Subject: Classroom robot car, 10,000 kits a year

Hello,

We supply secondary schools with electronics lessons. We need a small two-wheeled round robot car that pupils build and program themselves, and that then drives alone and turns away from obstacles. We expect to sell 10,000 a year.

It is stored in bays 125 mm wide and 110 mm high, and must turn on the spot between maze walls 180 mm apart. Please keep it under 400 g. It should reach 0.5 m/s on a flat floor and carry 0.1 kg of pupils' additions, wherever they find room on top. They will bolt parts on with M3 screws and try out small circuits without soldering. Plan on about 6 W with both motors at their rating, for one hour. Floors are dry but dusty. Cars will hit walls, and a wheel blocked for five seconds must do no harm.

Some things are fixed:
- Our lessons use Uno R3 format controllers (68.6 × 53.3 mm, standard holes and headers, USB type B).
- The drives must interchange with the TT-pattern 48:1 drives in schools' spares drawers: 200 rpm free and 0.078 N m stalled at 6 V; shaft 5.4 mm, 3.7 mm over its flats, 37 mm over both ends; two M3 holes 17.5 mm apart, 20.6 mm behind the shaft.
- Schools have our chargers for 8.4 V nickel-metal hydride packs, with a 5.5 × 2.1 mm DC connection. Charging must not mean opening the car.

The packed kit should cost us no more than €32. We are a plastics moulder with a small press shop. The largest press is 80 t, and we have a few benches but no assembly line, so pupils do the final build with hand tools.

Could you send us a design?

Regards,
Head of Products

---

**Wheel size and grip**

The pieces come to about 340 g, an estimate still to be weighed. With 0.1 kg on top that is 0.44 kg, or 4.3 N, so each drive wheel carries up to 2.2 N on level floor, and about 2.5 N if the load sits right at its side.

I choose a 130-size brushed motor: 9,600 rpm free at 6 V, 0.15 A free, 0.4 A rated, 1.5 A stalled. Through 48:1 the wheel turns at 200 rpm free and 200 × (1 − 0.25/1.35) = 163 rpm at the rating. To hold 0.5 m/s even there, the wheel must be at least 59 mm across. I take 60 mm, which gives 0.51 m/s at the rating and 0.63 m/s free.

With a friction coefficient of 1, a tyre slips at 2.5 N × 30 mm = 75 N mm, just below the 78 N mm stall. A car against a wall will therefore usually spin its wheels. A jammed or held wheel stalls its motor.

**Three points on the floor**

A ball caster sits 63.3 mm behind the axle. A second one at the nose would steady the car, but on an uneven floor four supports can lift a drive wheel. The price is a nose with nothing under it. A 0.1 kg load at the nose rim acts 33.7 mm ahead of the axle, so the empty car's centre of mass must lie at least 10 mm behind it, and farther to pull away caster first.

The chassis is round, 100 mm across, so it has no corners to catch when turning. The farthest points from the turning centre are the caster cup, at 71 mm, and the loop of the battery lead, at about 73 mm.

**Motors that fit the width**

The shaft must be 37 mm over both ends. A motor in line with it would start at the inner end: 37 + 27 mm of motor + 4 mm of outer tyre is 68 mm a side, or 136 mm in all. I turn the motors to lie fore and aft, and the car is 110 mm wide. This leaves 28 mm between the inner shaft ends for cables.

The drive must then turn a corner. A worm could do it in one step, but at about half efficiency it would give only some 60 N mm from a motor that stalls at about 2.5 mN m. I use a crown gear and three spur meshes, 3 × 4 × 2 × 2 = 48. At module 0.5 the spur pairs are 9 + 36, 15 + 30 and 15 + 30 teeth. All sum to 45, so two parallel axes 11.2 mm apart carry every gear but the motor's pinion.

The last mesh is loaded most: 78 N mm / 7.5 mm = 10.4 N on a 2.4 mm face, about 29 MPa at a form factor of 0.3, and the narrower mesh before it has about 23 MPa. Damp nylon yields near 45 MPa, so a steady stall is carried; the shock of a wheel jammed at speed has yet to be worked out. The cost aim rules out cut metal gears. Acetal and nylon alternate along the train, so no gear meshes with its own material.

The output shaft is acetal on a 2 mm steel core and runs in the ABS case. The wheel's 2.5 N overhangs the outer bore and puts 3.9 N on it, or 3.9/(5.4 × 1.3) = 0.6 MPa. That is low, but tooth forces add to it, most of all in a stall, and wear in dust has to be tested.

**One plate, used twice**

The cost aim decides the chassis. The same pressed plate is floor and deck, so one set of dies serves both. Likewise one 24 mm brass standoff serves five times: two between the plates and three under the controller. The 24 mm leaves 0.8 mm above and below the 22.4 mm gearbox.

The plate is aluminium 5052-H32, 1.5 mm thick and anodised black. Steel of that thickness would raise the pair from 46 to about 135 g and take the car past 400 g. The plate has some 1,400 mm of cut edge, so 1,400 × 1.5 × 140 N/mm² = 290 kN, about 30 t even if everything were cut at once. Holes that the car itself doesn't use are left for pupils' M3 parts.

Each gearbox is bolted to a flat bracket whose wedge-shaped tabs jam in slots of both plates. A drive stands by itself while the deck goes on, which suits pupils' hands. The 25 mm bolts end 0.3 mm short of the wheel's inner plane, so the rim's inner edge is chamfered by 1.2 mm there.

**Where the battery goes**

The charger's 8.4 V means seven cells. AA cells weigh about 27 g each, some 190 g in all, and would put the car near 440 g. Seven AAA cells weigh 88 g.

The pack is 46 × 42 × 19.6 mm. Between the plates, the motor bolts' heads leave only 39 mm and the distance sensor fills the tail. The pack therefore lies on the deck under the controller. A moulded cover holds it down, stays 1.1 mm clear of the solder tails and carries the board's fourth corner.

Both motors at their rating draw 2 × 0.4 × 0.8 + 0.1 = 0.74 A, at the 80% PWM that gives them 6 V. That is 6.2 W, and 800 mAh lasts 1.08 h.

**Seeing, wiring and switching**

A bumper switch would act only after a hit and would add to the turning circle. An ultrasonic ranger fits between the plates and looks out of the tail, so the car drives caster first. Its plugs rise through a window in the deck.

Motor drivers on the controller would tie schools to one board, so they sit on a plug-on shield. A 170-point breadboard takes pupils' circuits. Four jumpers, soldered to the shield beforehand, link it to the controller.

One pair of motor leads drops through slots in the deck and the other goes round its edge. The battery lead leaves at the nose under tape and ends in the 5.5 × 2.1 mm plug. That plug goes into the car or the charger, and pulling it is the only switch.

**What the moulds ask for**

Case halves, wheels, gears, straps and covers are injection-moulded, with 0.7° of draft on walls and 0.55° on most cores. The drive shaft's flatted ends and the wheel's socket are moulded straight. With 0.55° the flats would narrow by 0.17 mm toward each end, and a socket to match would be up to 0.23 mm tight on a spare drive's straight 3.7 mm flats. At 0.23/3.7 = 6% the ABS would be overstrained. The gear wheels are gated in small dimples, clear of the faces that rub. The tyres are compression-moulded natural rubber, stretched over the rim.

**Building and repairing it**

The benches close and grease the gearboxes and press on the pinions. Pupils bolt on the brackets, dry, because thread-locker would crack the ABS, and at only 0.1 N m, to spare the case. A hand can't judge that, so the kit needs a torque-limited driver. They fit standoffs, caster, drives and ranger to the lower plate, then the deck with its battery. Wheels, breadboard, controller, shield and wires follow.

The wheels come off from outside. To reach a drive or the battery, the shield and controller come off first, since the board's edge lies almost over the deck's nose screw. With the tape peeled off, the motor leads undone from their terminals and the ranger's plugs pulled, two screws free the deck, and two more the battery cover.

**Check against the brief**

- Width: met, 110 mm over the tyres, for 125 mm bays.
- Height: met, about 95 mm over the jumper loops, under 110 mm.
- Turning: met, about 147 mm of the 180 mm, if the battery lead stays in its loop.
- Mass: about 340 g, over my own 300 g budget but under 400 g; to be weighed.
- Speed: met, 0.51 m/s against 0.5 at the motors' rating and 6 V; as the pack runs down, the program has to raise the PWM to keep it.
- Payload: to be tested for tipping at the nose, also when starting; if the caster lifts, the nose needs a skid just clear of the floor.
- Power and running time: 6.2 W and 1.08 h by calculation. Even a new pack may give less than 800 mAh at this current, and an ageing pack will fall short of the hour; it needs AAA cells of higher capacity, to be tested.
- Drive rating: 200 rpm free at 6 V met, 9,600/48. The 0.078 N m stalled needs 78/(48 × 2.5) = 65% through the gears, which has to be measured. With that, and without the motor fuses asked for below, one blocked wheel gives 0.078 N m in the car too; with both blocked, each motor gets 1.4 A and gives about 0.072 N m, but that is at 1.4 A × 6 V / 1.5 A = 5.6 V.
- Blocked wheel: missed as drawn, and to be tested once changed. The 1.5 A is over the bridges' continuous 1.2 A, and long stalls overheat the motor. The shield needs bridges that carry a blocked motor's current continuously, even from a freshly charged pack. Each motor also needs a resettable fuse that opens before its can gets hot enough to burn a pupil; its size has to be found by test, and it will cost a little torque.
- Interchange: bolt holes, shaft length and flats met in size. Our shaft measures 3.7 mm over its flats all the way to its ends, and our wheel's socket 3.64 mm, so it is 0.06 mm tight on our drive and on a spare one alike, or 0.06/3.7 = 1.6%. The fit still needs a check with spare drives and wheels, and whether the straight ends and socket leave the mould cleanly has to be tried.
- Controller format (68.6 × 53.3 mm, standard holes and headers), solderless circuits (170 points) and M3 additions (free 3.2 mm holes): met.
- Charging through the plug: open until the buyer confirms that the chargers have a matching socket.
- Turning away from obstacles, dust, wall hits and the pupils' build: to be tested; the shaft bores have no seals, and need felt washers if they wear. The caster cup meets a wall 4.8 mm before the plates, and in reverse the battery lead's loop does so 38 mm before them, then the plug; both ends need a guard.
- Press: met, about 30 t of 80 t.
- Cost: not costed; it has to be added up against €32 before release, with bench time for 20,000 drives a year. The shared plate and standoff, the moulded gears and the pupils' own labour serve it.

One weak spot lies with the user. The program must ramp the speed down, because the inlet diode keeps braking energy from the battery and a sudden step can overvolt the bridges. Pupils won't always remember, so the shield must also clamp its motor supply below the bridges' limit.

The model below still has the old bridges and no motor fuses or clamp. The bridges have to be chosen first, since the clamp's voltage follows from their limit. I won't release the shield until its bridges, fuses and clamp are put right.

design.py (build123d, millimetres) builds the pieces and their assembly, and ends with product, the parts list, where each made piece names the folder of its shop programs. Its other words: bodies: what moves as one, the first standing still; joins: how the copies of a body hold; joints: a tree, each at 0 in the pose drawn; flexible: thin and springy; couples: gears, screws, belts and cables; rolls: how it runs on the floor; cables: drawn only; order: each copy with the way it comes from, and how far; show: about six seconds of the product at work; along: threaded on before the wire is fixed; yearly: how many are made in a year; spec: the ratings, loads, sizes and flows of such a product; drives: what moves each axis; tools: tool points with their payload. Part 1 of 2:

FILE: design.py
"""Turtle car: a round two-wheeled robot with two 48:1 gearmotors, an Uno-size controller and a motor shield.

The axle runs along x. The nose (gearboxes, sockets) points to -y, the tail (motors, caster, ranger) to +y.
"""
from math import acos, cos, hypot, pi, radians, sin, tan

from build123d import *


DRAFT, CORE_DRAFT = 0.7, 0.55  # degrees, on moulded walls and on most cores
SHUT_OFF = 4  # degrees, at the edges of openings, where a mould's core shuts on its cavity
LEAN, SHUT_LEAN = tan(radians(DRAFT)), tan(radians(SHUT_OFF))
GRID = 2.54  # headers and breadboard
M3, M3_CORE, M3_CLEAR = 3, 2.5, 3.2
M3_PITCH, THREAD_LEAD_IN, DRILL_POINT = 0.5, 0.15, 118

# Wheels
TYRE_D, TYRE_W, TYRE_EDGE = 60, 8, 0.8
TYRE_STRETCH = 0.5  # the bore is this much under the rim's radius, and carries the torque by friction
TREAD_COUNT, TREAD_L, TREAD_W, TREAD_DEPTH = 144, 5.4, 0.6, 0.4
RIM_D, RIM_BORE, BEAD_D, BEAD_W = 51, 47, 55.5, 2.6
RIM_RELIEF = 1.2  # the inner edge clears the motor bolts' ends
HUB_D, HUB_OUT, HUB_IN = 19, 2, 2  # faces, from the wheel's middle plane
SPOKES, SPOKE_ROOT, SPOKE_TIP = 5, 6.4, 5.2
SPOKE_SLOT_W, SPOKE_SLOT_FROM, SPOKE_SLOT_TO = 2.4, 11, 23
SPOKE_BLEND, SPOKE_EDGE = 1.5, 0.4
HUB_HOLE_D, HUB_HOLE_R, HUB_PIT_D, HUB_PIT_DEPTH = 2.6, 6.4, 3, 2.5
SOCKET_D, SOCKET_DEPTH = 8.4, 4.5
SOCKET_GRIP = 0.06  # a push fit: the socket is this much under the shaft; both are straight, to interchange with spare drives and wheels
WHEEL_SCREW_D, WHEEL_SCREW_L, WHEEL_SCREW_CLEAR = 2.2, 8, 2.4
WHEEL_TURN = {1: 0, -1: 46}

# Chassis plates; places are (x, y) from the centre hole
PLATE_D, PLATE_W, PLATE_T, PLATE_CORNER, PUNCH_R = 100, 86.5, 1.5, 2, 0.6
CENTRE_HOLE_D = 15
PLATE_GAP = 24
OUTER_HOLE_Y, INNER_HOLE_Y, RIM_HOLE = 47, 40.5, 33
TAIL_HOLE_X, SIDE_HOLE_X, TAIL_HOLE_Y = 7.7, 20, 19.8
PAIRED_HOLES = [(RIM_HOLE, -RIM_HOLE), (RIM_HOLE, -12.5), (RIM_HOLE, 12.5), (RIM_HOLE, RIM_HOLE), (15, 0), (23.8, -8.4), (8.6, -8.4),
                (26.6, -16.3), (5.7, -16.3), (SIDE_HOLE_X, TAIL_HOLE_Y), (TAIL_HOLE_X, TAIL_HOLE_Y)]
SINGLE_HOLES = [(23.5, -30.5), (-25, -32), (0, -OUTER_HOLE_Y), (0, -INNER_HOLE_Y), (0, INNER_HOLE_Y), (0, OUTER_HOLE_Y)]
JACK_POST_HOLE = (15.3, -32)  # under the board post beside the jack
RIM_SLOT_R, RIM_SLOT_FROM, RIM_SLOT_TO = 46, 8, 33  # angles from the centre line
NOSE_SLOT, TAIL_SLOT = (10, -32.5, 15), (10, 12.4, 9.6)  # x, y, length
CENTRE_SLOTS = [(-23, 20), (17, 10)]  # y, length
SIDE_SLOTS = [(38.3, 3, 12.4), (26.7, 3, 7.5)]  # x, width, length
CROSS_X, CROSS_ARMS = 16.1, [(14, 6.4), (4.5, 18)]
WINDOW_AT, WINDOW_L, WINDOW_W, SERVO_HOLE_D, SERVO_HOLES = (-5.5, 30.8), 23.4, 12.3, 2, 28  # takes a 9 g servo
AXLE_Y, AXLE_Z = -16.3, TYRE_D / 2
FLOOR_Z = AXLE_Z - PLATE_GAP / 2  # top of the lower plate
DECK_Z = FLOOR_Z + PLATE_GAP + PLATE_T  # top of the upper plate

# Motor brackets and standoffs
BRACKET_X, BRACKET_W, TAB_W, TAB_PLAY = 22.5, 15, 5, 0.3
# The tabs' outer edges are wedges. They meet the slots' ends 0.3 before the shoulders are down, so a drive stands by itself in the lower plate,
# and the standoffs' screws spring both plates onto it. It is then held without play, by friction against twice the tyre's grip
WEDGE_ANGLE, WEDGE_BITE, SLOT_PLAY, SLOT_CORNER = 8, 0.04, 0.1, 0.1
HEX_AF, HEX_CHAMFER, THREAD_DEPTH, CORE_DEPTH = 5, 0.4, 7, 9  # thread and drill depths
SHORT_SCREW_L, BOLT_L, SMALL_HEAD_D = 6, 25, 4.4
PAN_HEADS = {M3: (5.6, 2.4), 2.9: (5.5, 2.4), 2.2: (4.2, 1.8), 1.7: (3.2, 1.4)}  # diameter and height
NUT_AF, NUT_H = 5.5, 2.4

# Gearbox; its own frame has z along the output shaft toward the wheel, and x toward the motor
CASE_W, CASE_H, CASE_NOSE, CASE_END, CASE_CORNER = 18.6, 22.4, 11.2, 25.7, 4.5
CASE_WALL, CASE_ROOM = 1.2, 8  # the floors' inner faces lie at +-CASE_ROOM
CASE_FILLET, CORNER_POCKET_AT, CORNER_POCKET = CASE_WALL / 2, (23.8, 8.6), (2.4, 1.2)  # inside corners, and the coring behind the bolts' bosses
NECK_END, NECK_FLAT, MOTOR_PLAY = 37.7, 8.7, 0.15
LUG_L, LUG_W, LUG_T, LUG_HOLE_D = 5, 5, 2.8, 2.8
BOLT_X, BOLT_PITCH, BOLT_BOSS_D = 20.6, 17.5, 5.2  # the TT gearmotor's mounting holes
CASE_SCREW_AT, CASE_SCREW_D, CASE_SCREW_L = (22.9, 5.2), 1.7, 14
CASE_SCREW_PILOT, CASE_SCREW_CLEAR, CASE_SCREW_BOSS_D, CASE_SCREW_WELL_D, CASE_SCREW_SEAT = 1.4, 2, 4.2, 3.4, 7.7
PEG_AT, PEG_D, PEG_L, PEG_BOSS_D = (-8.4, 8.4), 1.5, 2, 3.2
PIP_D, PIP_H, PIN_BOSS_D = 4.2, 2, 4.2
HOOK_X, HOOK_L, HOOK_W, HOOK_LIP, HOOK_H = 32, 1.6, 4, 0.8, 2.5
STRAP_T, STRAP_W, STRAP_PAD_W, STRAP_FROM, STRAP_RING_D, STRAP_BEND = 1.2, 7.6, 10, 28.8, 16, 4
STRAP_PULL = 0.5  # the elastic strap is this much short, and presses the motor home; it stretches 7% to pass the hooks' lips
SHAFT_D, SHAFT_FLATS, SHAFT_L, SHAFT_COLLAR_D, SHAFT_PILOT = 5.4, 3.7, 37, 6.6, 1.75  # the TT gearmotor's shaft
SHAFT_SHOULDER = CASE_W / 2 + 0.3  # the flats begin here
PIN_D, PIN_L, PIN_FOOT, CORE_L, CORE_FOOT = 2, 18, -8.3, 20, -8.2
RUN_PLAY, BORE_PLAY, SEAT_PLAY, END_PLAY = 0.2, 0.15, 0.1, 0.2
KNURL_RIBS, KNURL_ROOT, KNURL_CREST = 12, 1.92, 2.08  # straight knurl, rolled on the 2 mm shafts
KNURL_BORE = 1.96  # stretches the acetal round it by 2%
STUB_FIT = 0.02  # a push fit that only centres the core: the stub carries no torque, and the case shuts it in

# Gear train, 3 x 4 x 2 x 2 = 48
MODULE, PRESSURE_ANGLE, DEDENDUM, BACKLASH = 0.5, 20, 1.35, 0.08
PINION_TEETH, CROWN_TEETH, SECOND_TEETH, SMALL_TEETH, LARGE_TEETH = 9, 27, 36, 15, 30
SHIFT = {PINION_TEETH: 0.3, SECOND_TEETH: -0.3, SMALL_TEETH: 0.15, LARGE_TEETH: -0.15}
ADDENDUM = {PINION_TEETH: 0.95, SECOND_TEETH: 1.1, SMALL_TEETH: 1.1, LARGE_TEETH: 1.1}  # long teeth stay in mesh when the load takes up the play
PIN_X = MODULE * (SMALL_TEETH + LARGE_TEETH) / 2 - SEAT_PLAY / 2
GEAR_HUB_D = 4.2
GATE_R, GATE_D, DIMPLE_D, DIMPLE_DEPTH = 4.2, 0.8, 1.8, 0.35  # each wheel's gate is sunk in its web, clear of the thrust faces
PINION_FROM, PINION_L = 16.7, 4.8
CROWN_RADII, CROWN_TIP = (6.4, 7.5), -1.95
CROWN_Z = (-5, -4.2, -3.05, 1.9)  # hub end, disc's back, tooth roots, pinion's end
SECOND_Z = (-1.2, 1.4, 5.1)  # wheel's back, wheel's face, pinion's end
THIRD_Z = (2, 3.3, 4.8, CASE_ROOM - END_PLAY)  # hub end, wheel's back, wheel's face, pinion's end
OUTPUT_Z = (5.3, 7.7)
RATIO = CROWN_TEETH / PINION_TEETH * SECOND_TEETH / PINION_TEETH * (LARGE_TEETH / SMALL_TEETH) ** 2

# 130-size motor; its own frame has z along the shaft, with the front face at 0
MOTOR_D, MOTOR_FLATS, CAN_L, CAN_WALL, CAP_L = 20, 15, 20, 0.6, 5
MOTOR_NOSE_D, MOTOR_NOSE_L, MOTOR_TAIL_D, MOTOR_TAIL_L, MOTOR_TAIL_FLAT, MOTOR_SHAFT_L = 6, 1.6, 10, 2, 4, 9.5
ROTOR_D, STACK_Z, MAGNET_BORE, MAGNET_Z = 12.8, (-5, -14), 13.6, (-3.5, -15.5)
MOTOR_TAB_Y, MOTOR_TAB_Z, MOTOR_TAB = 5.6, -22, (1.6, 2, 0.4)

# Ball caster
BALL_D, CUP_D, CUP_LIP_D, CUP_FROM, CUP_TO, CUP_MOUTH = 10, 13.8, 15.6, 2.6, 12, 9.7
STUD_L, STUD_RUN_OUT, STUD_CHAMFER = 4.2, 1.2, 0.3
WAIST_D, WAIST_L, STEM_FOOT = 3.2, 1.1, BALL_D + 0.05  # the cup is moulded round a waist and a hexagon foot

# Both boards: the Arduino Uno R3 outline, holes and headers, with x from the socket edge toward the tail
BOARD_T = 1.6
BOARD_OUTLINE = [(0, 0), (66.04, 0), (66.04, 2.54), (68.58, 5.08), (68.58, 37.85), (66.04, 40.39), (66.04, 51.82), (64.52, 53.34), (0, 53.34)]
BOARD_CORNER = 0.6
BOARD_HOLES = [(15.24, 50.8), (66.04, 7.62), (13.97, 2.54), (66.04, 35.56)]
POST_HOLES = BOARD_HOLES[:3]  # three posts are screwed to the deck, and at the fourth hole the board rests on the battery cover
BOARD_TURN = 2.7  # brings the second hole over a tail hole of the deck
HEADERS = [(27.94, 2.54, 8), (50.8, 2.54, 6), (45.72, 50.8, 8), (18.8, 50.8, 10)]  # first pin's x, y, pins
PIN_SQUARE, PAD_HOLE_D, SOCKET_H, SPACER_H, PIN_LONG, PIN_SHORT = 0.64, 1, 8.5, 2.5, 6, 3
SPACER_NOTCH, SPACER_GRIP = 0.35, 0.02  # a pin strip snaps between its pins, which are pressed in this much tight
CONTACT_GRIP = 0.005
USB_Y, USB_FRONT, USB_L, USB_W, USB_H = 38.1, -6.4, 16.2, 12, 10.6  # USB type B
USB_SPRING, USB_SPRING_FROM, USB_CONTACT_W = (8, 0.5, 3), 1.5, 0.7
JACK_Y, JACK_FRONT, JACK_L, JACK_W, JACK_H, JACK_AXIS = 7.6, -2.6, 13.8, 9, 10.8, 6.4  # 5.5 x 2.1 DC jack
USB_PINS, USB_PIN_HOLE_D = [(8.6, USB_Y - 1.25), (8.6, USB_Y + 1.25), (6.6, USB_Y + 1.25), (6.6, USB_Y - 1.25)], 0.92
USB_LEGS, USB_LEG_HOLE_D = [(3.9, USB_Y - 6.02), (3.9, USB_Y + 6.02)], 2.33
JACK_PINS, JACK_HOLE_D = [(11.1, JACK_Y), (5.1, JACK_Y), (8.1, JACK_Y - 4.7)], 1.6
BARREL_D, BARREL_BORE, BARREL_IN, BARREL_OUT = 5.5, 2.1, 8.5, 2.5
PLUG_PROFILE = [(0, 3.7), (3, 5), (8, 5.3), (18.5, 4.1), (29, 2.9)]  # length along the grip, radius
PLUG_RIBS, PLUG_RIB_PITCH, PLUG_GROOVE = 3, 2.7, 1.2
CONTROLLER_Z = DECK_Z + PLATE_GAP
SHIELD_Z = CONTROLLER_Z + BOARD_T + SOCKET_H + SPACER_H

# Shield
WAY, TERMINAL_DEPTH, TERMINAL_H, TERMINAL_SHOULDER, TERMINAL_TOP, TERMINAL_HOLE_D, ENTRY_Z = 3.5, 6.8, 8.5, 4.4, 4, 1.2, 2.3
TERMINALS = {"nose": (3.9, 22.9, -90, 5), "tail": (64.7, 14.2, 90, 5), "power": (20.6, 4.2, 0, 2)}  # x, y, turn, ways
DOVETAIL_W, DOVETAIL_H, TERMINAL_SEAM = 0.9, 0.5, 0.15
SERVO_HEADER_AT, VIN_HEADER_AT = (9.4, 49.2), (22, 10.3)
CAN_CAPS = [(6.8, 42.7), (13.2, 15.1), (47.8, 22.1)]
RESET_AT = (5.6, 35.7)
CAGE, TERMINAL_SCREW_D, TERMINAL_SCREW_TOP = (2.6, 3, 3.4), 2.7, 7.4
FIELD_FROM, FIELD_SIZE = (12.7, 30.48), (19, 6)  # prototyping field
SPARE_ROW_Y = (6, 46.99)  # second pads of the header pins

# Breadboard, 170 points
BREAD_AT, BREAD_W, BREAD_L, BREAD_H, BREAD_PAD_T = (25.3, -5.3), 34.5, 45, 8.5, 0.5
BREAD_ROWS, BREAD_COLUMNS, BREAD_HOLE, BREAD_MOUTH = 17, 5, 1, 1.7
CHANNEL_L, CHANNEL_W, CHANNEL_DEPTH = 32, 3, 2
CLIP_L, CLIP_W, CLIP_H, CLIP_GAP = 12, 1.3, 6.5, 0.45
WIRED_ROW = 5  # the first of four: ground, 5 V, trigger, echo
HOUSING_L, SLEEVE_D, SLEEVE_L = 14, 2.4, 11
LED_D, LED_H, LED_FLANGE_D, LED_STAND = 5, 8.6, 5.8, 11.5
BREAD_TOP = DECK_Z + BREAD_PAD_T + BREAD_H

# NiMH pack of seven cells (IEC HR03), four below and three above, under a cover on the deck; it is charged in place, through its plug
CELL_D, CELL_ROWS, CELL_VOLTS, BATTERY_L, BATTERY_AT = 10.5, (4, 3), 1.2, 46, (-18, -5)
BATTERY_W, BATTERY_H = CELL_ROWS[0] * CELL_D, CELL_D * (1 + sin(pi / 3))
BATTERY_VOLTS = round(sum(CELL_ROWS) * CELL_VOLTS, 1)
BATTERY_PAD, PAD_SQUEEZE = (24, 20, 1), 0.3  # the foam presses the pack against the cover's roof
COVER_WALL, COVER_PLAY, COVER_CORNER = 1.2, 0.5, 2.5
COVER_H = BATTERY_PAD[2] - PAD_SQUEEZE + BATTERY_H + COVER_WALL
COVER_SCREW_D, COVER_SCREW_L, COVER_PILOT, COVER_BOSS_D, COVER_BOSS_H, COVER_CORE_D = 2.9, 9.5, 2.4, 6.4, 9, 3.4
COVER_SCREWS = [(-NOSE_SLOT[0], 2 * BATTERY_AT[1] - TAIL_HOLE_Y), (-SIDE_HOLE_X, TAIL_HOLE_Y)]  # from below, through a slot and a hole of the deck
LEAD_X, LEAD_NOTCH = -12, (5, 4.5)

# Tape at the nose: it hangs from under the deck, runs down past the lower plate's edge, and holds the battery lead's two cores against that edge
TAPE_T, TAPE_LAP, TAPE_CUT = 0.2, 4, 10  # the lap is stuck under the deck, and the lower end is cut at this slant
TAPE_ROWS = [(14, 0, 0.5, 15, 1.7), (FLOOR_Z + 1, 0, 0.5, 15, 1.7), (25, 1.3, 3, 15.5, 1.3), (33, 2.8, 4, 17, 0.4),
             (DECK_Z - PLATE_T, 4.5, 4.5, 19, 0)]  # height, depth inside the rim, both edges' angles from the nose, rise over the cores
TAPE_RIDGES, TAPE_RIDGE_HALF = (2.4, 7.8), 2.4  # degrees: the cores' places from the left edge, and half a ridge's width

# HC-SR04 ranger, looking out of the tail
RANGER_Y, RANGER_W, RANGER_H, RANGER_T = 32.6, 45, 20, 1.4
EYE_D, EYE_L, EYE_PITCH = 16, 12, 26
RANGER_SIGNALS = ["5 V", "trigger", "echo", "ground"]  # its pins, from left to right of the car
RANGER_PINS = len(RANGER_SIGNALS)
HOLDER_Y, HOLDER_W, HOLDER_T, HOLDER_COLLAR, HOLDER_TAB_X, HOLDER_TAB_W = 44, 45, 1.8, 1.2, 10, 5
HOLDER_LEAD_IN, FOOT_X, FOOT_W, FOOT_T, FOOT_L = 0.6, 12.5, 4, 1.3, 11

UP = (Align.CENTER, Align.CENTER, Align.MIN)
DOWN = (Align.CENTER, Align.CENTER, Align.MAX)


def level(z):
    return Plane.XY.offset(z)


def both_sides(x, y):
    return [(x, y), (x, -y)]


def left_and_right(x, y):
    return [(x, y), (-x, y)]


def flatted(d, flats):
    """A circle with two flats that face +-y."""
    with BuildSketch() as section:
        Circle(d / 2)
        Rectangle(d, flats, mode=Mode.INTERSECT)
    return section.sketch


def posts(places, d, z, height, draft=DRAFT):
    """Drafted round bosses or core holes that start at z and narrow as they go."""
    with BuildPart() as bosses:
        with Locations(*[(x, y, z) for x, y in places]):
            tip = d / 2 - abs(height) * tan(radians(draft))
            if tip == d / 2:
                Cylinder(tip, abs(height), align=UP if height > 0 else DOWN)
            elif height > 0:
                Cone(d / 2, tip, height, align=UP)
            else:
                Cone(tip, d / 2, -height, align=DOWN)
    return bosses.part


# ---------------------------------------------------------------- chassis

def plate_outline():
    with BuildSketch() as outline:
        Circle(PLATE_D / 2)
        Rectangle(PLATE_W, PLATE_D, mode=Mode.INTERSECT)
        fillet([v for v in outline.vertices() if abs(abs(v.X) - PLATE_W / 2) < 0.01], PLATE_CORNER)
    return outline.sketch


def bracket_slots():
    length = TAB_W + TAB_PLAY
    with BuildSketch() as slots:
        with Locations((0, AXLE_Y + BOLT_X)), GridLocations(2 * BRACKET_X, BRACKET_W - 2 * WEDGE_BITE - length, 2, 2):
            RectangleRounded(PLATE_T + SLOT_PLAY, length, SLOT_CORNER)
    return slots.sketch


def plate_openings():
    with BuildSketch() as cross:
        for w, l in CROSS_ARMS:
            Rectangle(w, l)
        fillet(cross.vertices(), PUNCH_R)
    with BuildSketch() as openings:
        Circle(CENTRE_HOLE_D / 2)
        with Locations(*SINGLE_HOLES, JACK_POST_HOLE, *[p for hole in PAIRED_HOLES for p in left_and_right(*hole)]):
            Circle(M3_CLEAR / 2)
        for start in (90 + RIM_SLOT_FROM, 90 - RIM_SLOT_TO, 270 + RIM_SLOT_FROM, 270 - RIM_SLOT_TO):
            SlotArc(Edge.make_circle(RIM_SLOT_R, start_angle=start, end_angle=start + RIM_SLOT_TO - RIM_SLOT_FROM), M3_CLEAR)
        for x, y, length in (NOSE_SLOT, TAIL_SLOT):
            with Locations(*left_and_right(x, y)):
                SlotOverall(length, M3_CLEAR, rotation=90)
        for y, length in CENTRE_SLOTS:
            with Locations((0, y)):
                SlotOverall(length, M3_CLEAR, rotation=90)
        for x, width, length in SIDE_SLOTS:
            with Locations(*left_and_right(x, 0)):
                RectangleRounded(width, length, PUNCH_R)
        with Locations(*left_and_right(CROSS_X, AXLE_Y)):
            add(cross.sketch)
        with Locations(WINDOW_AT):
            RectangleRounded(WINDOW_L, WINDOW_W, PUNCH_R)
            with GridLocations(SERVO_HOLES, 0, 2, 1):
                Circle(SERVO_HOLE_D / 2)
    return openings.sketch


def make_chassis_plate():
    with BuildPart() as plate:
        extrude(plate_outline(), PLATE_T)
        for openings in (plate_openings(), bracket_slots()):
            extrude(openings, PLATE_T, dir=(0, 0, 1), mode=Mode.SUBTRACT)
    return plate.part


def bracket_outline():
    side, shoulder, tip = BRACKET_W / 2, PLATE_GAP / 2, PLATE_GAP / 2 + PLATE_T
    wedge = side - PLATE_T * tan(radians(WEDGE_ANGLE))
    with BuildSketch() as outline:
        end = [(side, shoulder), (wedge, tip), (-wedge, tip), (-side, shoulder)]
        Polygon(*end, *[(-x, -y) for x, y in end], align=None)
        with Locations(*both_sides(0, tip)):
            Rectangle(BRACKET_W - 2 * TAB_W, 2 * PLATE_T, mode=Mode.SUBTRACT)
        fillet([v for v in outline.vertices() if abs(v.X) < side - TAB_W / 2 and abs(v.Y) < tip - PLATE_T / 2], PUNCH_R / 2)
        fillet([v for v in outline.vertices() if abs(v.Y) > tip - PLATE_T / 2], PUNCH_R)  # lead-in
    return outline.sketch


def make_motor_bracket():
    with BuildPart() as bracket:
        extrude(bracket_outline(), PLATE_T)
        with Locations(*both_sides(0, BOLT_PITCH / 2)):
            Hole(M3_CLEAR / 2)
    return bracket.part


def hex_bar(z0, z1):
    """A length of hexagon bar with its corners turned off at both ends."""
    across = HEX_AF / 2 / cos(pi / 6)
    with BuildPart() as bar:
        with BuildSketch(level(z0)):
            RegularPolygon(across, 6)
        extrude(amount=z1 - z0)
        with BuildSketch(Plane.XZ):
            end, side = across - HEX_CHAMFER, across + HEX_CHAMFER
            Polygon((0, z0), (end, z0), (side, z0 + 2 * HEX_CHAMFER), (side, z1 - 2 * HEX_CHAMFER), (end, z1), (0, z1), align=None)
        revolve(axis=Axis.Z, mode=Mode.INTERSECT)
    return bar.part


def make_standoff():
    point = M3_CORE / 2 / tan(radians(DRILL_POINT / 2))
    with BuildPart() as standoff:
        add(hex_bar(0, PLATE_GAP))
        for end, way in ((0, 1), (PLATE_GAP, -1)):
            with BuildSketch(Plane.XZ):
                hole = [(0, 0), (M3 / 2 + THREAD_LEAD_IN, 0), (M3 / 2, THREAD_LEAD_IN), (M3 / 2, THREAD_DEPTH), (M3_CORE / 2, THREAD_DEPTH), (M3_CORE / 2, CORE_DEPTH), (0, CORE_DEPTH + point)]
                Polygon(*[(r, end + way * depth) for r, depth in hole], align=None)
            revolve(axis=Axis.Z, mode=Mode.SUBTRACT)
    return standoff.part


def make_caster_stem():
    top = FLOOR_Z - PLATE_T
    with BuildPart() as stem:
        add(hex_bar(STEM_FOOT - 2 * HEX_CHAMFER, top))
        split(bisect_by=level(STEM_FOOT))
        with BuildSketch(level(CUP_TO)):
            Circle(HEX_AF)
            Circle(WAIST_D / 2, mode=Mode.SUBTRACT)
        extrude(amount=-WAIST_L, mode=Mode.SUBTRACT)
        with Locations((0, 0, top)):
            Cylinder(M3 / 2, STUD_L, align=UP)  # M3
        chamfer(stem.edges().sort_by(Axis.Z)[-1], STUD_CHAMFER)
    return stem.part


def make_caster_cup():
    seat = BALL_D / 2 + RUN_PLAY / 2
    with BuildPart() as cup:
        with BuildSketch(Plane.XZ) as section:
            lip = CUP_FROM + 1
            Polygon((0, CUP_FROM), (CUP_LIP_D / 2, CUP_FROM), (CUP_LIP_D / 2 - 0.1, lip), (CUP_D / 2 + 0.2, lip + 0.6), (CUP_D / 2 - 0.2, CUP_TO), (0, CUP_TO), align=None)
            fillet(section.vertices().group_by(Axis.Y)[-1].sort_by(Axis.X)[-1], 2)
            with Locations((0, BALL_D / 2 - RUN_PLAY / 2 + 0.02)):
                Circle(seat, mode=Mode.SUBTRACT)
            Polygon((0, CUP_FROM), (CUP_MOUTH / 2 + 0.3, CUP_FROM), (CUP_MOUTH / 2, CUP_FROM + 0.4), (CUP_MOUTH / 2, BALL_D / 2), (0, BALL_D / 2), align=None, mode=Mode.SUBTRACT)
            with Locations((0, STEM_FOOT)):
                Rectangle(HEX_AF - 1, BALL_D, align=(Align.CENTER, Align.MAX), mode=Mode.SUBTRACT)  # the core bears on the stem's foot here
        revolve(axis=Axis.Z)
        add(make_caster_stem(), mode=Mode.SUBTRACT)
    return cup.part


def make_caster_ball():
    with BuildPart() as ball:
        Sphere(BALL_D / 2)
    return ball.part


# ---------------------------------------------------------------- wheels

def rim_section(inward=0):
    """Half a section through the rim, drafted both ways from the middle plane."""
    lean, half = LEAN * TYRE_W / 2, TYRE_W / 2
    upper = [(BEAD_D / 2, 0), (BEAD_D / 2 - 0.1, BEAD_W / 2), (RIM_D / 2, BEAD_W / 2), (RIM_D / 2 - lean, half), (RIM_BORE / 2 + lean, half), (RIM_BORE / 2, 0)]
    with BuildSketch(Plane.XZ) as section:
        with Locations((-inward, 0)):
            Polygon(*upper, *[(r, -z) for r, z in upper[-2:0:-1]], align=None)
    return section.sketch


def spider_outline():
    """Hub and spokes; each spoke blends into the hub, and into a foot that is buried in the rim."""
    foot, reach = RIM_BORE / 2 + 0.1, (RIM_BORE + RIM_D) / 4
    with BuildSketch() as spoke:
        Circle(reach)
        Circle(foot, mode=Mode.SUBTRACT)
        Rectangle(RIM_D, SPOKE_TIP + 4 * SPOKE_BLEND, align=(Align.MIN, Align.CENTER), mode=Mode.INTERSECT)
        Polygon((HUB_D / 3, -SPOKE_ROOT / 2), (foot, -SPOKE_TIP / 2), (foot, SPOKE_TIP / 2), (HUB_D / 3, SPOKE_ROOT / 2), align=None)
        fillet([v for v in spoke.vertices() if v.X > HUB_D and abs(v.Y) < SPOKE_ROOT / 2], SPOKE_BLEND)
    with BuildSketch() as spider:
        Circle(HUB_D / 2)
        with PolarLocations(0, SPOKES):
            add(spoke.sketch)
        fillet([v for v in spider.vertices() if hypot(v.X, v.Y) < HUB_D], SPOKE_BLEND)
    return spider.sketch


def make_wheel():
    with BuildSketch() as slots:
        with PolarLocations((SPOKE_SLOT_FROM + SPOKE_SLOT_TO) / 2, SPOKES):
            SlotOverall(SPOKE_SLOT_TO - SPOKE_SLOT_FROM, SPOKE_SLOT_W)
    with BuildPart() as wheel:
        for depth in (HUB_OUT, -HUB_IN):
            extrude(spider_outline(), depth, taper=DRAFT)
        for depth in (HUB_OUT, -HUB_IN):
            extrude(slots.sketch, depth, taper=-DRAFT, mode=Mode.SUBTRACT)
        faces = wheel.faces().sort_by(Axis.Z)
        fillet([e for e in faces[0].edges() + faces[-1].edges() if hypot(e.center().X, e.center().Y) < RIM_BORE / 2 + 0.2], SPOKE_EDGE)
        revolve(rim_section(), Axis.Z)
        chamfer(wheel.edges().group_by(Axis.Z)[0].sort_by(SortBy.RADIUS)[0], RIM_RELIEF)
        add(posts([(0, 0)], SOCKET_D, -HUB_IN, HUB_IN - SOCKET_DEPTH))
        with BuildSketch(level(-SOCKET_DEPTH)):
            add(flatted(SHAFT_D - SOCKET_GRIP, SHAFT_FLATS - SOCKET_GRIP))
        extrude(amount=SOCKET_DEPTH, mode=Mode.SUBTRACT)
        mouth = wheel.faces().sort_by(Axis.Z)[0].inner_wires()[0]
        chamfer(mouth.edges(), 0.4)
        add(posts([(0, 0)], WHEEL_SCREW_CLEAR, 0, HUB_OUT, 0), mode=Mode.SUBTRACT)
        add(posts(both_sides(0, HUB_HOLE_R), HUB_HOLE_D, -HUB_IN, HUB_IN + HUB_OUT), mode=Mode.SUBTRACT)
        add(posts(left_and_right(HUB_HOLE_R, 0), HUB_PIT_D, -HUB_IN, HUB_PIT_DEPTH), mode=Mode.SUBTRACT)
    return wheel.part


def make_tyre():
    with BuildPart() as tyre:
        with BuildSketch(Plane.XZ) as section:
            with Locations((RIM_BORE / 2 + 1, 0)):
                Rectangle((TYRE_D - RIM_BORE) / 2 - 1, TYRE_W, align=(Align.MIN, Align.CENTER))
            fillet(section.vertices().group_by(Axis.X)[-1], TYRE_EDGE)
        revolve(axis=Axis.Z)
        revolve(rim_section(TYRE_STRETCH), Axis.Z, mode=Mode.SUBTRACT)
        with PolarLocations(TYRE_D / 2, TREAD_COUNT):
            Box(2 * TREAD_DEPTH, TREAD_W, TREAD_L, mode=Mode.SUBTRACT)
    return tyre.part


# ---------------------------------------------------------------- gear train

def half_tooth(teeth, r):
    """Half the angle that an involute tooth takes up at radius r."""
    alpha, pitch = radians(PRESSURE_ANGLE), MODULE * teeth / 2
    thickness = MODULE * (pi / 2 + 2 * SHIFT[teeth] * tan(alpha)) - BACKLASH / 2
    roll = acos(min(pitch * cos(alpha) / r, 1))
    return thickness / (2 * pitch) + tan(alpha) - alpha - tan(roll) + roll


def gear_section(teeth):
    """A spur gear's outline, with a tooth on +x."""
    pitch = MODULE * teeth / 2
    tip, root = pitch + MODULE * (SHIFT[teeth] + ADDENDUM[teeth]), pitch + MODULE * (SHIFT[teeth] - DEDENDUM)
    foot = max(pitch * cos(radians(PRESSURE_ANGLE)), root)
    with BuildSketch() as section:
        with BuildLine():
            for k in range(teeth):
                def flank(r, side, tooth=k):
                    angle = 2 * pi * tooth / teeth + side * half_tooth(teeth, r)
                    return r * cos(angle), r * sin(angle)

                for side in (-1, 1):
                    ThreePointArc(flank(foot, side), flank((foot + tip) / 2, side), flank(tip, side))
                    if foot > root:
                        Line(flank(root, side), flank(foot, side))
                Line(flank(tip, -1), flank(tip, 1))
                Line(flank(root, 1), flank(root, -1, k + 1))
        make_face()
    return section.sketch


def crown_tooth_section(r):
    """Across a crown tooth at radius r: the rack that rolls with the motor's pinion there."""
    rolling = r * PINION_TEETH / CROWN_TEETH
    slope = tan(acos(MODULE * PINION_TEETH / 2 * cos(radians(PRESSURE_ANGLE)) / rolling))
    half = rolling * (pi / PINION_TEETH - half_tooth(PINION_TEETH, rolling)) - BACKLASH
    tip, root = (half - (z + rolling) * slope for z in (CROWN_TIP, CROWN_Z[2]))
    with BuildSketch(Plane.YZ.offset(r)) as section:
        Polygon((-root, CROWN_Z[2]), (root, CROWN_Z[2]), (tip, CROWN_TIP), (-tip, CROWN_TIP), align=None)
    return section.sketch


def toothed(teeth, z0, z1):
    with BuildPart() as gear:
        with BuildSketch(level(z0)):
            add(gear_section(teeth))
        extrude(amount=z1 - z0)
    return gear.part


def gate_dimple(back):
    """Sunk in the back of a wheel's web, so that the gate's pip stays under that face."""
    return posts([(GATE_R, 0)], DIMPLE_D, back, DIMPLE_DEPTH, 30)


def knurled(z0, z1, start):
    """A 2 mm steel shaft with a straight knurl from start to its upper end's chamfer."""
    lead_in = 0.2
    with BuildPart() as shaft:
        add(posts([(0, 0)], PIN_D, z0, z1 - z0, 0))
        chamfer(shaft.edges().filter_by(GeomType.CIRCLE), lead_in)
        add(posts([(0, 0)], KNURL_CREST, start, z1 - lead_in - start, 0), mode=Mode.SUBTRACT)
        with BuildSketch(level(start)):
            Polygon(*[Vector((KNURL_ROOT, KNURL_CREST)[k % 2] / 2, 0).rotate(Axis.Z, 180 * k / KNURL_RIBS) for k in range(2 * KNURL_RIBS)], align=None)
        extrude(amount=z1 - lead_in - start)
    return shaft.part


def make_motor_pinion():
    with BuildPart() as pinion:
        add(toothed(PINION_TEETH, 0, PINION_L))
        Hole(KNURL_BORE / 2)
        chamfer(pinion.edges().filter_by(GeomType.CIRCLE).filter_by(lambda e: e.is_closed).sort_by(Axis.Z)[0], 0.3)
    return pinion.part


def make_crown_gear():
    hub, back, roots, end = CROWN_Z
    with BuildPart() as tooth:
        loft([crown_tooth_section(r) for r in CROWN_RADII], ruled=True)
    with BuildPart() as crown:
        add(posts([(0, 0)], 2 * CROWN_RADII[1] + 0.2, back, roots - back, 0))
        add(posts([(0, 0)], GEAR_HUB_D, back, hub - back, 0))
        add(toothed(PINION_TEETH, roots, end))
        with PolarLocations(0, CROWN_TEETH):
            add(tooth.part)
        Hole((PIN_D + BORE_PLAY) / 2)
        add(gate_dimple(back), mode=Mode.SUBTRACT)
    return crown.part


def make_second_gear():
    back, face, end = SECOND_Z
    with BuildPart() as gear:
        add(toothed(SECOND_TEETH, back, face))
        add(toothed(SMALL_TEETH, face, end))
        Hole((PIN_D + BORE_PLAY) / 2)
        add(gate_dimple(back), mode=Mode.SUBTRACT)
    return gear.part


def make_third_gear():
    hub, back, face, end = THIRD_Z
    with BuildPart() as gear:
        add(toothed(LARGE_TEETH, back, face))
        add(toothed(SMALL_TEETH, face, end))
        add(posts([(0, 0)], GEAR_HUB_D, back, hub - back, 0))
        Hole((PIN_D + BORE_PLAY) / 2)
        add(gate_dimple(back), mode=Mode.SUBTRACT)
    return gear.part


def shaft_end(way):
    """Journal and flatted end of the output shaft, from the case's floor outward."""
    floor, shoulder = CASE_ROOM - END_PLAY, SHAFT_SHOULDER
    with BuildPart() as end:
        with BuildSketch(level(way * shoulder)):
            add(flatted(SHAFT_D, SHAFT_FLATS))
        extrude(amount=way * (SHAFT_L / 2 - shoulder))
        chamfer(end.edges().group_by(Axis.Z)[-1 if way > 0 else 0], 0.3)
        add(posts([(0, 0)], SHAFT_D, way * floor, way * (shoulder - floor), 0))
    return end.part


def make_output_gear():
    back, face = OUTPUT_Z
    core_top = CORE_FOOT + CORE_L
    with BuildPart() as gear:
        add(toothed(LARGE_TEETH, back, face))
        add(posts([(0, 0)], SHAFT_COLLAR_D, face, CASE_ROOM - END_PLAY - face, 0))
        add(shaft_end(1))
        add(posts([(0, 0)], KNURL_BORE, back, core_top - back, 0), mode=Mode.SUBTRACT)
        add(posts([(0, 0)], SHAFT_PILOT, core_top, SHAFT_L / 2 - core_top, 0), mode=Mode.SUBTRACT)
        chamfer(gear.edges().filter_by(lambda e: e.is_closed).sort_by(Axis.Z)[0], 0.3)
        add(gate_dimple(back), mode=Mode.SUBTRACT)
    return gear.part


def make_inner_stub():
    floor, top = END_PLAY - CASE_ROOM, SECOND_Z[0] - END_PLAY / 2
    with BuildPart() as stub:
        add(shaft_end(-1))
        add(posts([(0, 0)], SHAFT_COLLAR_D, floor, 1, 0))
        add(posts([(0, 0)], GEAR_HUB_D, floor, top - floor))
        add(posts([(0, 0)], PIN_D - STUB_FIT, top, CORE_FOOT - top, 0), mode=Mode.SUBTRACT)
        add(posts([(0, 0)], SHAFT_PILOT + 0.05, -SHAFT_L / 2, SHAFT_L / 2 + CORE_FOOT, CORE_DRAFT), mode=Mode.SUBTRACT)
        chamfer(stub.edges().filter_by(lambda e: e.is_closed).group_by(Axis.Z)[-1].sort_by(SortBy.RADIUS)[0], 0.3)
    return stub.part


# ---------------------------------------------------------------- gearbox case

def case_plan(inset):
    with BuildSketch() as plan:
        with Locations((inset - CASE_NOSE, 0)):
            Rectangle(CASE_NOSE + CASE_END - 2 * inset, CASE_H - 2 * inset, align=(Align.MIN, Align.CENTER))
        fillet(plan.vertices().group_by(Axis.X)[0], CASE_CORNER - inset)
    return plan.sketch


def case_block(way, inset, depth):
    """Half of the gearbox's box, drafted from the split and set in all round."""
    with BuildPart() as block:
        extrude(case_plan(inset), way * depth, taper=DRAFT)
    return block.part


def neck_block(way, d, flat, x0, x1):
    """Half of a flatted round along the motor's axis; one end is drafted, and the open end leans further."""
    with BuildPart() as neck:
        with BuildSketch(Plane.XZ):
            Polygon((x0 - LEAN * flat, 0), (x1, 0), (x1 - SHUT_LEAN * flat, way * flat), (x0, way * flat), align=None)
        extrude(amount=d, both=True)
        Cylinder(d / 2, 3 * x1, rotation=(0, 90, 0), mode=Mode.INTERSECT)
    return neck.part


def hook_window(way):
    """The opening under a strap hook's lip."""
    with BuildPart() as window:
        with Locations((HOOK_X - HOOK_LIP / 2 - 0.15, 0, way * MOTOR_FLATS / 2)):
            Box(HOOK_LIP + 0.3, HOOK_W, NECK_FLAT + STRAP_T + 0.3 - MOTOR_FLATS / 2, align=UP if way > 0 else DOWN)
    return window.part


def gear_room(way):
    """The room round the gears, between the bosses of pegs, bolts and screws; its corners are rounded."""
    with BuildSketch() as floor:
        add(case_plan(CASE_WALL + LEAN * CASE_ROOM))
        for at, d in ((PEG_AT, PEG_BOSS_D), ((BOLT_X, BOLT_PITCH / 2), BOLT_BOSS_D), (CASE_SCREW_AT, CASE_SCREW_BOSS_D)):
            with Locations(*both_sides(*at)):
                Circle(d / 2, mode=Mode.SUBTRACT)
    with BuildPart() as room:
        with BuildSketch(level(way * CASE_ROOM)):
            add(floor.faces().sort_by(SortBy.AREA)[-1])
            offset(amount=-CASE_FILLET - 0.1)
            offset(amount=CASE_FILLET + 0.1)
        extrude(amount=-way * CASE_ROOM, taper=-DRAFT)
        fillet(room.faces().sort_by(Axis.Z)[-1 if way > 0 else 0].edges(), CASE_FILLET)
        with BuildSketch():
            with Locations(*both_sides(*CORNER_POCKET_AT)):
                SlotOverall(*CORNER_POCKET, rotation=90)
        extrude(amount=way * CASE_ROOM, taper=CORE_DRAFT)
    return room.part


def motor_room(way):
    """Half of the neck's pocket; the can's rounded edge clears the fillet at its end wall."""
    with BuildPart() as room:
        add(neck_block(way, MOTOR_D + MOTOR_PLAY, (MOTOR_FLATS + MOTOR_PLAY) / 2, CASE_END, NECK_END + 1))
        fillet(room.faces().sort_by(Axis.X)[0].edges().filter_by(lambda e: abs(e.center().Z) > CASE_FILLET), CASE_FILLET)
    return room.part


def case_half(way):
    """What both halves share; way is +1 on the wheel's side."""
    with BuildPart() as half:
        add(case_block(way, 0, CASE_W / 2))
        fillet(half.edges().group_by(Axis.Z)[-1 if way > 0 else 0].filter_by(lambda e: e.center().X < CASE_END - 1), 0.5)
        add(neck_block(way, CASE_H - 0.1, NECK_FLAT, CASE_END - CASE_WALL / 2, NECK_END))
        with BuildSketch():
            with Locations((-CASE_NOSE - LUG_L, 0)):
                Rectangle(LUG_L + CASE_WALL / 2, LUG_W, align=(Align.MIN, Align.CENTER))
            with Locations((-CASE_NOSE - LUG_L / 2, 0)):
                Circle(LUG_HOLE_D / 2, mode=Mode.SUBTRACT)
        extrude(amount=way * LUG_T / 2)
        with BuildSketch(Plane.XZ):
            hook = [(0, -0.5), (HOOK_L, -0.5), (HOOK_L, STRAP_T), (0.2, HOOK_H), (-HOOK_LIP, HOOK_H), (-HOOK_LIP, STRAP_T + 0.3), (0, STRAP_T + 0.3)]
            Polygon(*[(HOOK_X + x, way * (NECK_FLAT + z)) for x, z in hook], align=None)
        extrude(amount=HOOK_W / 2, both=True)
        add(hook_window(way), mode=Mode.SUBTRACT)
        add(gear_room(way), mode=Mode.SUBTRACT)
        add(motor_room(way), mode=Mode.SUBTRACT)
        with Locations((CASE_END, 0)):
            Cylinder((MOTOR_NOSE_D + MOTOR_PLAY) / 2, 3 * CASE_WALL, rotation=(0, 90, 0), mode=Mode.SUBTRACT)
        add(posts([(0, 0)], SHAFT_D + RUN_PLAY, 0, way * CASE_W / 2, 0), mode=Mode.SUBTRACT)
        add(posts(both_sides(BOLT_X, BOLT_PITCH / 2), M3_CLEAR + 0.1, 0, way * CASE_W / 2, CORE_DRAFT), mode=Mode.SUBTRACT)
    return half.part


def make_inner_case():
    boss_top = CROWN_Z[0] - SEAT_PLAY / 2  # the mesh presses the crown gear on this face
    with BuildPart() as case:
        add(case_half(-1))
        add(posts([(PIN_X, 0)], PIN_BOSS_D, -CASE_ROOM, CASE_ROOM + boss_top))
        fillet(case.edges(Select.LAST).sort_by(Axis.Z)[0], CASE_FILLET)
        add(posts([(PIN_X, 0)], PIN_D + SEAT_PLAY, boss_top, PIN_FOOT - boss_top, 0), mode=Mode.SUBTRACT)
        add(posts(both_sides(*PEG_AT), PEG_D, 0, PEG_L, 2))
        add(posts(both_sides(*CASE_SCREW_AT), CASE_SCREW_PILOT, 0, -CASE_ROOM + 1, CORE_DRAFT), mode=Mode.SUBTRACT)
    return case.part


def make_outer_case():
    screws = both_sides(*CASE_SCREW_AT)
    with BuildPart() as case:
        add(case_half(1))
        add(posts([(PIN_X, 0)], PIP_D, CASE_W / 2, PIP_H, 2))
        fillet(case.faces().sort_by(Axis.Z)[-1].edges(), 0.5)
        add(posts([(PIN_X, 0)], PIN_D + SEAT_PLAY, CASE_ROOM, PIN_FOOT + PIN_L + END_PLAY - CASE_ROOM, 0), mode=Mode.SUBTRACT)
        add(posts(both_sides(*PEG_AT), PEG_D + SEAT_PLAY, 0, CASE_ROOM, 1), mode=Mode.SUBTRACT)
        add(posts(screws, CASE_SCREW_CLEAR, 0, CASE_SCREW_SEAT, CORE_DRAFT), mode=Mode.SUBTRACT)
        add(posts(screws, CASE_SCREW_WELL_D, CASE_W / 2, CASE_SCREW_SEAT - CASE_W / 2), mode=Mode.SUBTRACT)
    return case.part


STRAP_BACK = CASE_END + CAN_L + CAP_L - STRAP_PULL  # the strap bears on the motor's end cap here


def strap_side(inset):
    """The U that the strap's outer (inset 0) or inner face makes round the motor."""
    half, back = NECK_FLAT + STRAP_T - inset, STRAP_BACK + STRAP_T - inset
    spread = LEAN * (back - STRAP_FROM)
    with BuildSketch(Plane.XZ) as side:
        Polygon((STRAP_FROM, -half - spread), (back, -half), (back, half), (STRAP_FROM, half + spread), align=None)
        fillet(side.vertices().group_by(Axis.X)[-1], STRAP_BEND - inset)
    return side.sketch


def motor_tail(play=0):
    """The boss of the motor's rear bush, with its flat toward -y."""
    with BuildSketch() as section:
        Circle(MOTOR_TAIL_D / 2 + play)
        with Locations((0, -MOTOR_TAIL_FLAT - play)):
            Rectangle(MOTOR_D, MOTOR_D, align=(Align.CENTER, Align.MAX), mode=Mode.SUBTRACT)
    return section.sketch


def make_motor_strap():
    with BuildPart() as strap:
        extrude(strap_side(0), STRAP_RING_D, both=True)
        extrude(strap_side(STRAP_T), STRAP_RING_D, both=True, mode=Mode.SUBTRACT)
        with BuildSketch():
            with Locations((STRAP_FROM, 0)):
                Rectangle(2 * CAN_L, STRAP_W, align=(Align.MIN, Align.CENTER))
                RectangleRounded(NECK_END - STRAP_FROM, STRAP_PAD_W, 1, align=(Align.MIN, Align.CENTER))
            with Locations((HOOK_X, 0)):
                Rectangle(HOOK_L + 2 * HOOK_LIP, HOOK_W + 0.4, align=(Align.MIN, Align.CENTER), mode=Mode.SUBTRACT)
        extrude(amount=CASE_W, both=True, mode=Mode.INTERSECT)
        with BuildSketch(Plane.YZ.offset(STRAP_BACK)):
            add(flatted(STRAP_RING_D, 2 * (NECK_FLAT + STRAP_T - STRAP_BEND) + 1.6))
        extrude(amount=STRAP_T)
        with BuildSketch(Plane((STRAP_BACK, 0, 0), (0, 1, 0), (-1, 0, 0))):
            add(motor_tail(MOTOR_PLAY))
        extrude(amount=2 * STRAP_T, both=True, mode=Mode.SUBTRACT)
    return strap.part


# ---------------------------------------------------------------- motor (bought)

def make_motor_can():
    with BuildPart() as can:
        extrude(flatted(MOTOR_D, MOTOR_FLATS), -CAN_L)
        fillet(can.edges().group_by(Axis.Z)[-1], 0.8)
        with BuildSketch(level(-CAN_WALL)):
            add(flatted(MOTOR_D - 2 * CAN_WALL, MOTOR_FLATS - 2 * CAN_WALL))
        extrude(amount=-CAN_L, mode=Mode.SUBTRACT)
        Cylinder(MOTOR_NOSE_D / 2, MOTOR_NOSE_L, align=UP)  # holds the front bush
        Hole(PIN_D / 2 + 0.02)
        with Locations((0, 0, -CAN_L)), GridLocations(MOTOR_D, 3, 2, 2):
            Box(3, 0.8, 4, mode=Mode.SUBTRACT)  # frees the tabs that hold the cap
    return can.part


def make_motor_magnet():
    with BuildPart() as magnet:
        with BuildSketch(level(MAGNET_Z[0])):
            add(flatted(MOTOR_D - 2 * CAN_WALL, MOTOR_FLATS - 3))
            Circle(MAGNET_BORE / 2, mode=Mode.SUBTRACT)
            Rectangle(MOTOR_D, MOTOR_D, align=(Align.MAX, Align.CENTER), mode=Mode.SUBTRACT)
        extrude(amount=MAGNET_Z[1] - MAGNET_Z[0])
    return magnet.part


def make_motor_cap():
    back = -CAN_L - CAP_L
    with BuildPart() as cap:
        with BuildSketch(level(-CAN_L)):
            add(flatted(MOTOR_D, MOTOR_FLATS))
        extrude(amount=-CAP_L)
        fillet(cap.edges().group_by(Axis.Z)[0], 1.8)
        with BuildSketch(level(back)):
            add(motor_tail())
        extrude(amount=-MOTOR_TAIL_L)
        add(posts([(0, 0)], MOTOR_TAIL_D, -CAN_L, 1.5 - CAP_L, 0), mode=Mode.SUBTRACT)  # brush room
        with Locations((0, 0, back)), GridLocations(MOTOR_D, 0, 2, 1):
            Box(2.4, 3, CAP_L - 1, align=UP, mode=Mode.SUBTRACT)
        Hole(PIN_D / 2 + 0.02)
    return cap.part


def make_motor_tab():
    with BuildPart() as tab:
        Box(*MOTOR_TAB, align=UP)
        with Locations((0, 0, MOTOR_TAB[2])):
            Cone(0.8, 0.5, 0.8, align=UP)  # solder
    return tab.part


def make_motor_rotor():
    front, back = STACK_Z
    tail = -CAN_L - CAP_L - MOTOR_TAIL_L - 0.8
    with BuildPart() as rotor:
        add(knurled(tail, MOTOR_SHAFT_L, CASE_END - PINION_FROM - PINION_L))
        with BuildSketch(level(front)):
            Circle(ROTOR_D / 2)
            Circle(ROTOR_D / 2 - 1, mode=Mode.SUBTRACT)
            with PolarLocations(ROTOR_D / 2, 3, 60):
                Rectangle(4, 1.8, mode=Mode.SUBTRACT)
            with PolarLocations(ROTOR_D / 4 - 0.25, 3):
                Rectangle(ROTOR_D / 2 - 0.5, 2)
            Circle(2)
        extrude(amount=back - front)
        add(posts([(0, 0)], 3.4, -CAN_WALL - 0.1, -CAN_L - 2.7, 0))  # thrust sleeve and commutator
    return rotor.part


def make_motor_winding():
    front, back = STACK_Z
    with BuildPart() as winding:
        with BuildSketch(Plane.YZ.offset(2.6)):
            with Locations((0, (front + back) / 2)):
                RectangleRounded(5.6, front - back + 3.6, 2)
                Rectangle(2, front - back, mode=Mode.SUBTRACT)
        extrude(amount=2)
    return winding.part


# ---------------------------------------------------------------- boards

def pin_row(x, y, count):
    return [(x + k * GRID, y) for k in range(count)]


def grid_about(x, y, columns, rows):
    return [(x + (i - (columns - 1) / 2) * GRID, y + (j - (rows - 1) / 2) * GRID) for i in range(columns) for j in range(rows)]

def terminal_ways(name):
    x, y, turn, ways = TERMINALS[name]
    return [(x + (k - (ways - 1) / 2) * WAY * cos(radians(turn)), y + (k - (ways - 1) / 2) * WAY * sin(radians(turn))) for k in range(ways)]


HEADER_PINS = [pin for header in HEADERS for pin in pin_row(*header)]
SERVO_PINS, VIN_PINS = grid_about(*SERVO_HEADER_AT, 3, 2), grid_about(*VIN_HEADER_AT, 2, 1)
FIELD_PADS = [pad for j in range(FIELD_SIZE[1]) for pad in pin_row(FIELD_FROM[0], FIELD_FROM[1] + j * GRID, FIELD_SIZE[0])]
# The second pad of a header pin, by that pin's place
SPARE_PADS = {(x, y): (x, SPARE_ROW_Y[y > 25]) for x, y in HEADER_PINS[4:12] + HEADER_PINS[14:]}
SPARE_PADS.update({(x, y): (x - 2 * GRID, SPARE_ROW_Y[0] + GRID) for x, y in HEADER_PINS[12:14]})
PWM_PADS = grid_about(60.96, 39.37, 1, 4)
ICSP_PADS = grid_about(64.9, 27.94, 2, 3)
SERVO_SUPPLY_PADS = [(2, 50.5), (2, 47)]
SHIELD_HOLES = [BOARD_HOLES[k] for k in (0, 2, 3)]


def board_outline():
    with BuildSketch() as outline:
        Polygon(*BOARD_OUTLINE, align=None)
        fillet(outline.vertices(), BOARD_CORNER)
    return outline.sketch


def bare_board(*drills):
    with BuildPart() as board:
        with BuildSketch():
            add(board_outline())
            for d, places in drills:
                with Locations(*places):
                    Circle(d / 2, mode=Mode.SUBTRACT)
        extrude(amount=BOARD_T)
    return board.part


def make_controller_board():
    return bare_board((M3_CLEAR, BOARD_HOLES), (PAD_HOLE_D, HEADER_PINS + ICSP_PADS), (USB_PIN_HOLE_D, USB_PINS), (USB_LEG_HOLE_D, USB_LEGS), (JACK_HOLE_D, JACK_PINS))


def make_motor_shield():
    pads = HEADER_PINS + SERVO_PINS + VIN_PINS + FIELD_PADS + list(SPARE_PADS.values()) + PWM_PADS + ICSP_PADS + SERVO_SUPPLY_PADS
    return bare_board((M3_CLEAR, SHIELD_HOLES), (PAD_HOLE_D, pads), (TERMINAL_HOLE_D, [way for name in TERMINALS for way in terminal_ways(name)]))


# ---------------------------------------------------------------- connectors (bought)

def socket_strip(count):
    with BuildPart() as strip:
        Box(count * GRID, GRID - 0.1, SOCKET_H, align=UP)
        with GridLocations(GRID, 0, count, 1):
            Cylinder(PAD_HOLE_D / 2 - 0.03, PIN_SHORT, align=DOWN)
            with Locations((0, 0, SOCKET_H)):
                Box(PIN_SQUARE - CONTACT_GRIP, PIN_SQUARE - CONTACT_GRIP, PIN_LONG + 1, align=DOWN, mode=Mode.SUBTRACT)
                Cone(0.3, 0.8, 0.6, align=DOWN, mode=Mode.SUBTRACT)
    return strip.part


def pin_spacer(count):
    with BuildSketch() as cell:
        Rectangle(GRID, GRID - 0.1)
        chamfer(cell.vertices(), SPACER_NOTCH)
    with BuildPart() as spacer:
        with BuildSketch():
            with GridLocations(GRID, 0, count, 1):
                add(cell.sketch)
                Rectangle(PIN_SQUARE - SPACER_GRIP, PIN_SQUARE - SPACER_GRIP, mode=Mode.SUBTRACT)
        extrude(amount=-SPACER_H)
    return spacer.part


def make_socket_strip_6():
    return socket_strip(6)


def make_socket_strip_8():
    return socket_strip(8)


def make_socket_strip_10():
    return socket_strip(10)


def make_pin_spacer_2():
    return pin_spacer(2)


def make_pin_spacer_6():
    return pin_spacer(6)


def make_pin_spacer_8():
    return pin_spacer(8)


def make_pin_spacer_10():
    return pin_spacer(10)


def make_header_pin():
    with BuildPart() as pin:
        Box(PIN_SQUARE, PIN_SQUARE, SPACER_H + PIN_LONG, align=DOWN)
        chamfer(pin.edges().group_by(Axis.Z)[0], 0.2)
        Cylinder(PAD_HOLE_D / 2 - 0.03, BOARD_T, align=UP)
        with Locations((0, 0, BOARD_T + 0.05)):
            Cone(PAD_HOLE_D / 2 - 0.03, 0.25, PIN_SHORT - BOARD_T, align=UP)
        Cylinder(0.25, PIN_SHORT, align=UP)
    return pin.part


def terminal_block(ways):
    """A 3.5 mm screw terminal; the wires enter from -y. Five ways are a block of two dovetailed to one of three."""
    foot, top, end = TERMINAL_DEPTH / 2, TERMINAL_TOP / 2, ways * WAY / 2
    side = [(-foot, 0), (foot, 0), (foot, TERMINAL_SHOULDER), (top, TERMINAL_H), (-top, TERMINAL_H), (-foot, TERMINAL_SHOULDER)]
    with BuildPart() as block:
        with BuildSketch(Plane.YZ):
            Polygon(*side, align=None)
        extrude(amount=end, both=True)
        for y, z0, z1 in ((foot - DOVETAIL_W, 0, TERMINAL_SHOULDER), (DOVETAIL_W - top, TERMINAL_SHOULDER, TERMINAL_H - 1)):
            for x, mode in ((-end, Mode.ADD), (end, Mode.SUBTRACT)):
                with Locations((x, y, z0)):
                    Box(DOVETAIL_H, DOVETAIL_W, z1 - z0, align=(Align.MAX, Align.CENTER, Align.MIN), mode=mode)
        if ways > 2:
            with BuildSketch(Plane.YZ.offset(2 * WAY - end)):
                Polygon(*side, align=None)
                offset(amount=-TERMINAL_SEAM, mode=Mode.SUBTRACT)
            extrude(amount=TERMINAL_SEAM / 2, both=True, mode=Mode.SUBTRACT)
        with GridLocations(WAY, 0, ways, 1):
            Cylinder(TERMINAL_SCREW_D / 2, TERMINAL_H, align=UP, mode=Mode.SUBTRACT)
            with Locations((0, CAGE[1] / 2)):
                Box(CAGE[0], TERMINAL_DEPTH, CAGE[2] + 0.4, align=(Align.CENTER, Align.MAX, Align.MIN), mode=Mode.SUBTRACT)
    return block.part


def make_terminal_block_5():
    return terminal_block(5)


def make_terminal_block_2():
    return terminal_block(2)


def make_terminal_clamp():
    with BuildPart() as clamp:
        Box(*CAGE[:2], CAGE[2] + 0.4, align=UP)
        Cylinder(TERMINAL_SCREW_D / 2, TERMINAL_SCREW_TOP, align=UP)
        Cylinder(TERMINAL_HOLE_D / 2 - 0.03, PIN_SHORT, align=DOWN)
        with Locations((0, 0, ENTRY_Z)):
            Box(1.9, TERMINAL_DEPTH, 2, mode=Mode.SUBTRACT)
        with Locations((0, 0, TERMINAL_SCREW_TOP)):
            Box(TERMINAL_DEPTH, 0.5, 1.2, rotation=(0, 0, 30), mode=Mode.SUBTRACT)
    return clamp.part


def usb_mouth():
    """The type B opening, 8.45 x 7.78 with two cut corners."""
    with BuildSketch(Plane.YZ.offset(USB_FRONT)) as mouth:
        with Locations((USB_Y, USB_H / 2)):
            Rectangle(8.45, 7.78)
        chamfer(mouth.vertices().group_by(Axis.Y)[-1], 1.6)
    return mouth.sketch


def usb_room():
    with BuildPart() as room:
        with Locations((USB_FRONT + 0.4, USB_Y, 0.4)):
            Box(USB_L - 0.8, USB_W - 0.8, USB_H - 0.8, align=(Align.MIN, Align.CENTER, Align.MIN))
    return room.part


def make_usb_shell():
    with BuildPart() as shell:
        with Locations((USB_FRONT, USB_Y)):
            Box(USB_L, USB_W, USB_H, align=(Align.MIN, Align.CENTER, Align.MIN))
        fillet(shell.edges().filter_by(Axis.X).group_by(Axis.Z)[-1], 0.5)
        with Locations((USB_FRONT + USB_SPRING_FROM, USB_Y, USB_H / 2)), GridLocations(0, USB_W + USB_SPRING[1], 1, 2):
            Box(*USB_SPRING, align=(Align.MIN, Align.CENTER, Align.CENTER))  # the side springs that grip the plug
        for places, d in ((USB_LEGS, USB_LEG_HOLE_D), (USB_PINS, USB_PIN_HOLE_D)):
            add(posts(places, d - 0.06, 0, -PIN_SHORT, 0))
        add(usb_room(), mode=Mode.SUBTRACT)
        extrude(usb_mouth(), 1, mode=Mode.SUBTRACT)
    return shell.part


def make_usb_insert():
    with BuildPart() as insert:
        add(usb_room())
        extrude(usb_mouth(), 9, mode=Mode.SUBTRACT)
        with Locations((USB_FRONT + 0.8, USB_Y, USB_H / 2)):
            Box(9, 5.6, 3.2, align=(Align.MIN, Align.CENTER, Align.CENTER))
        with Locations((USB_FRONT + 1.4, USB_Y, USB_H / 2)), Locations(*[(0, y, z) for y in (-1.25, 1.25) for z in (-1.6, 1.6)]):
            Box(7, USB_CONTACT_W, USB_CONTACT_W, align=(Align.MIN, Align.CENTER, Align.CENTER), mode=Mode.SUBTRACT)  # the four contacts' grooves
    return insert.part
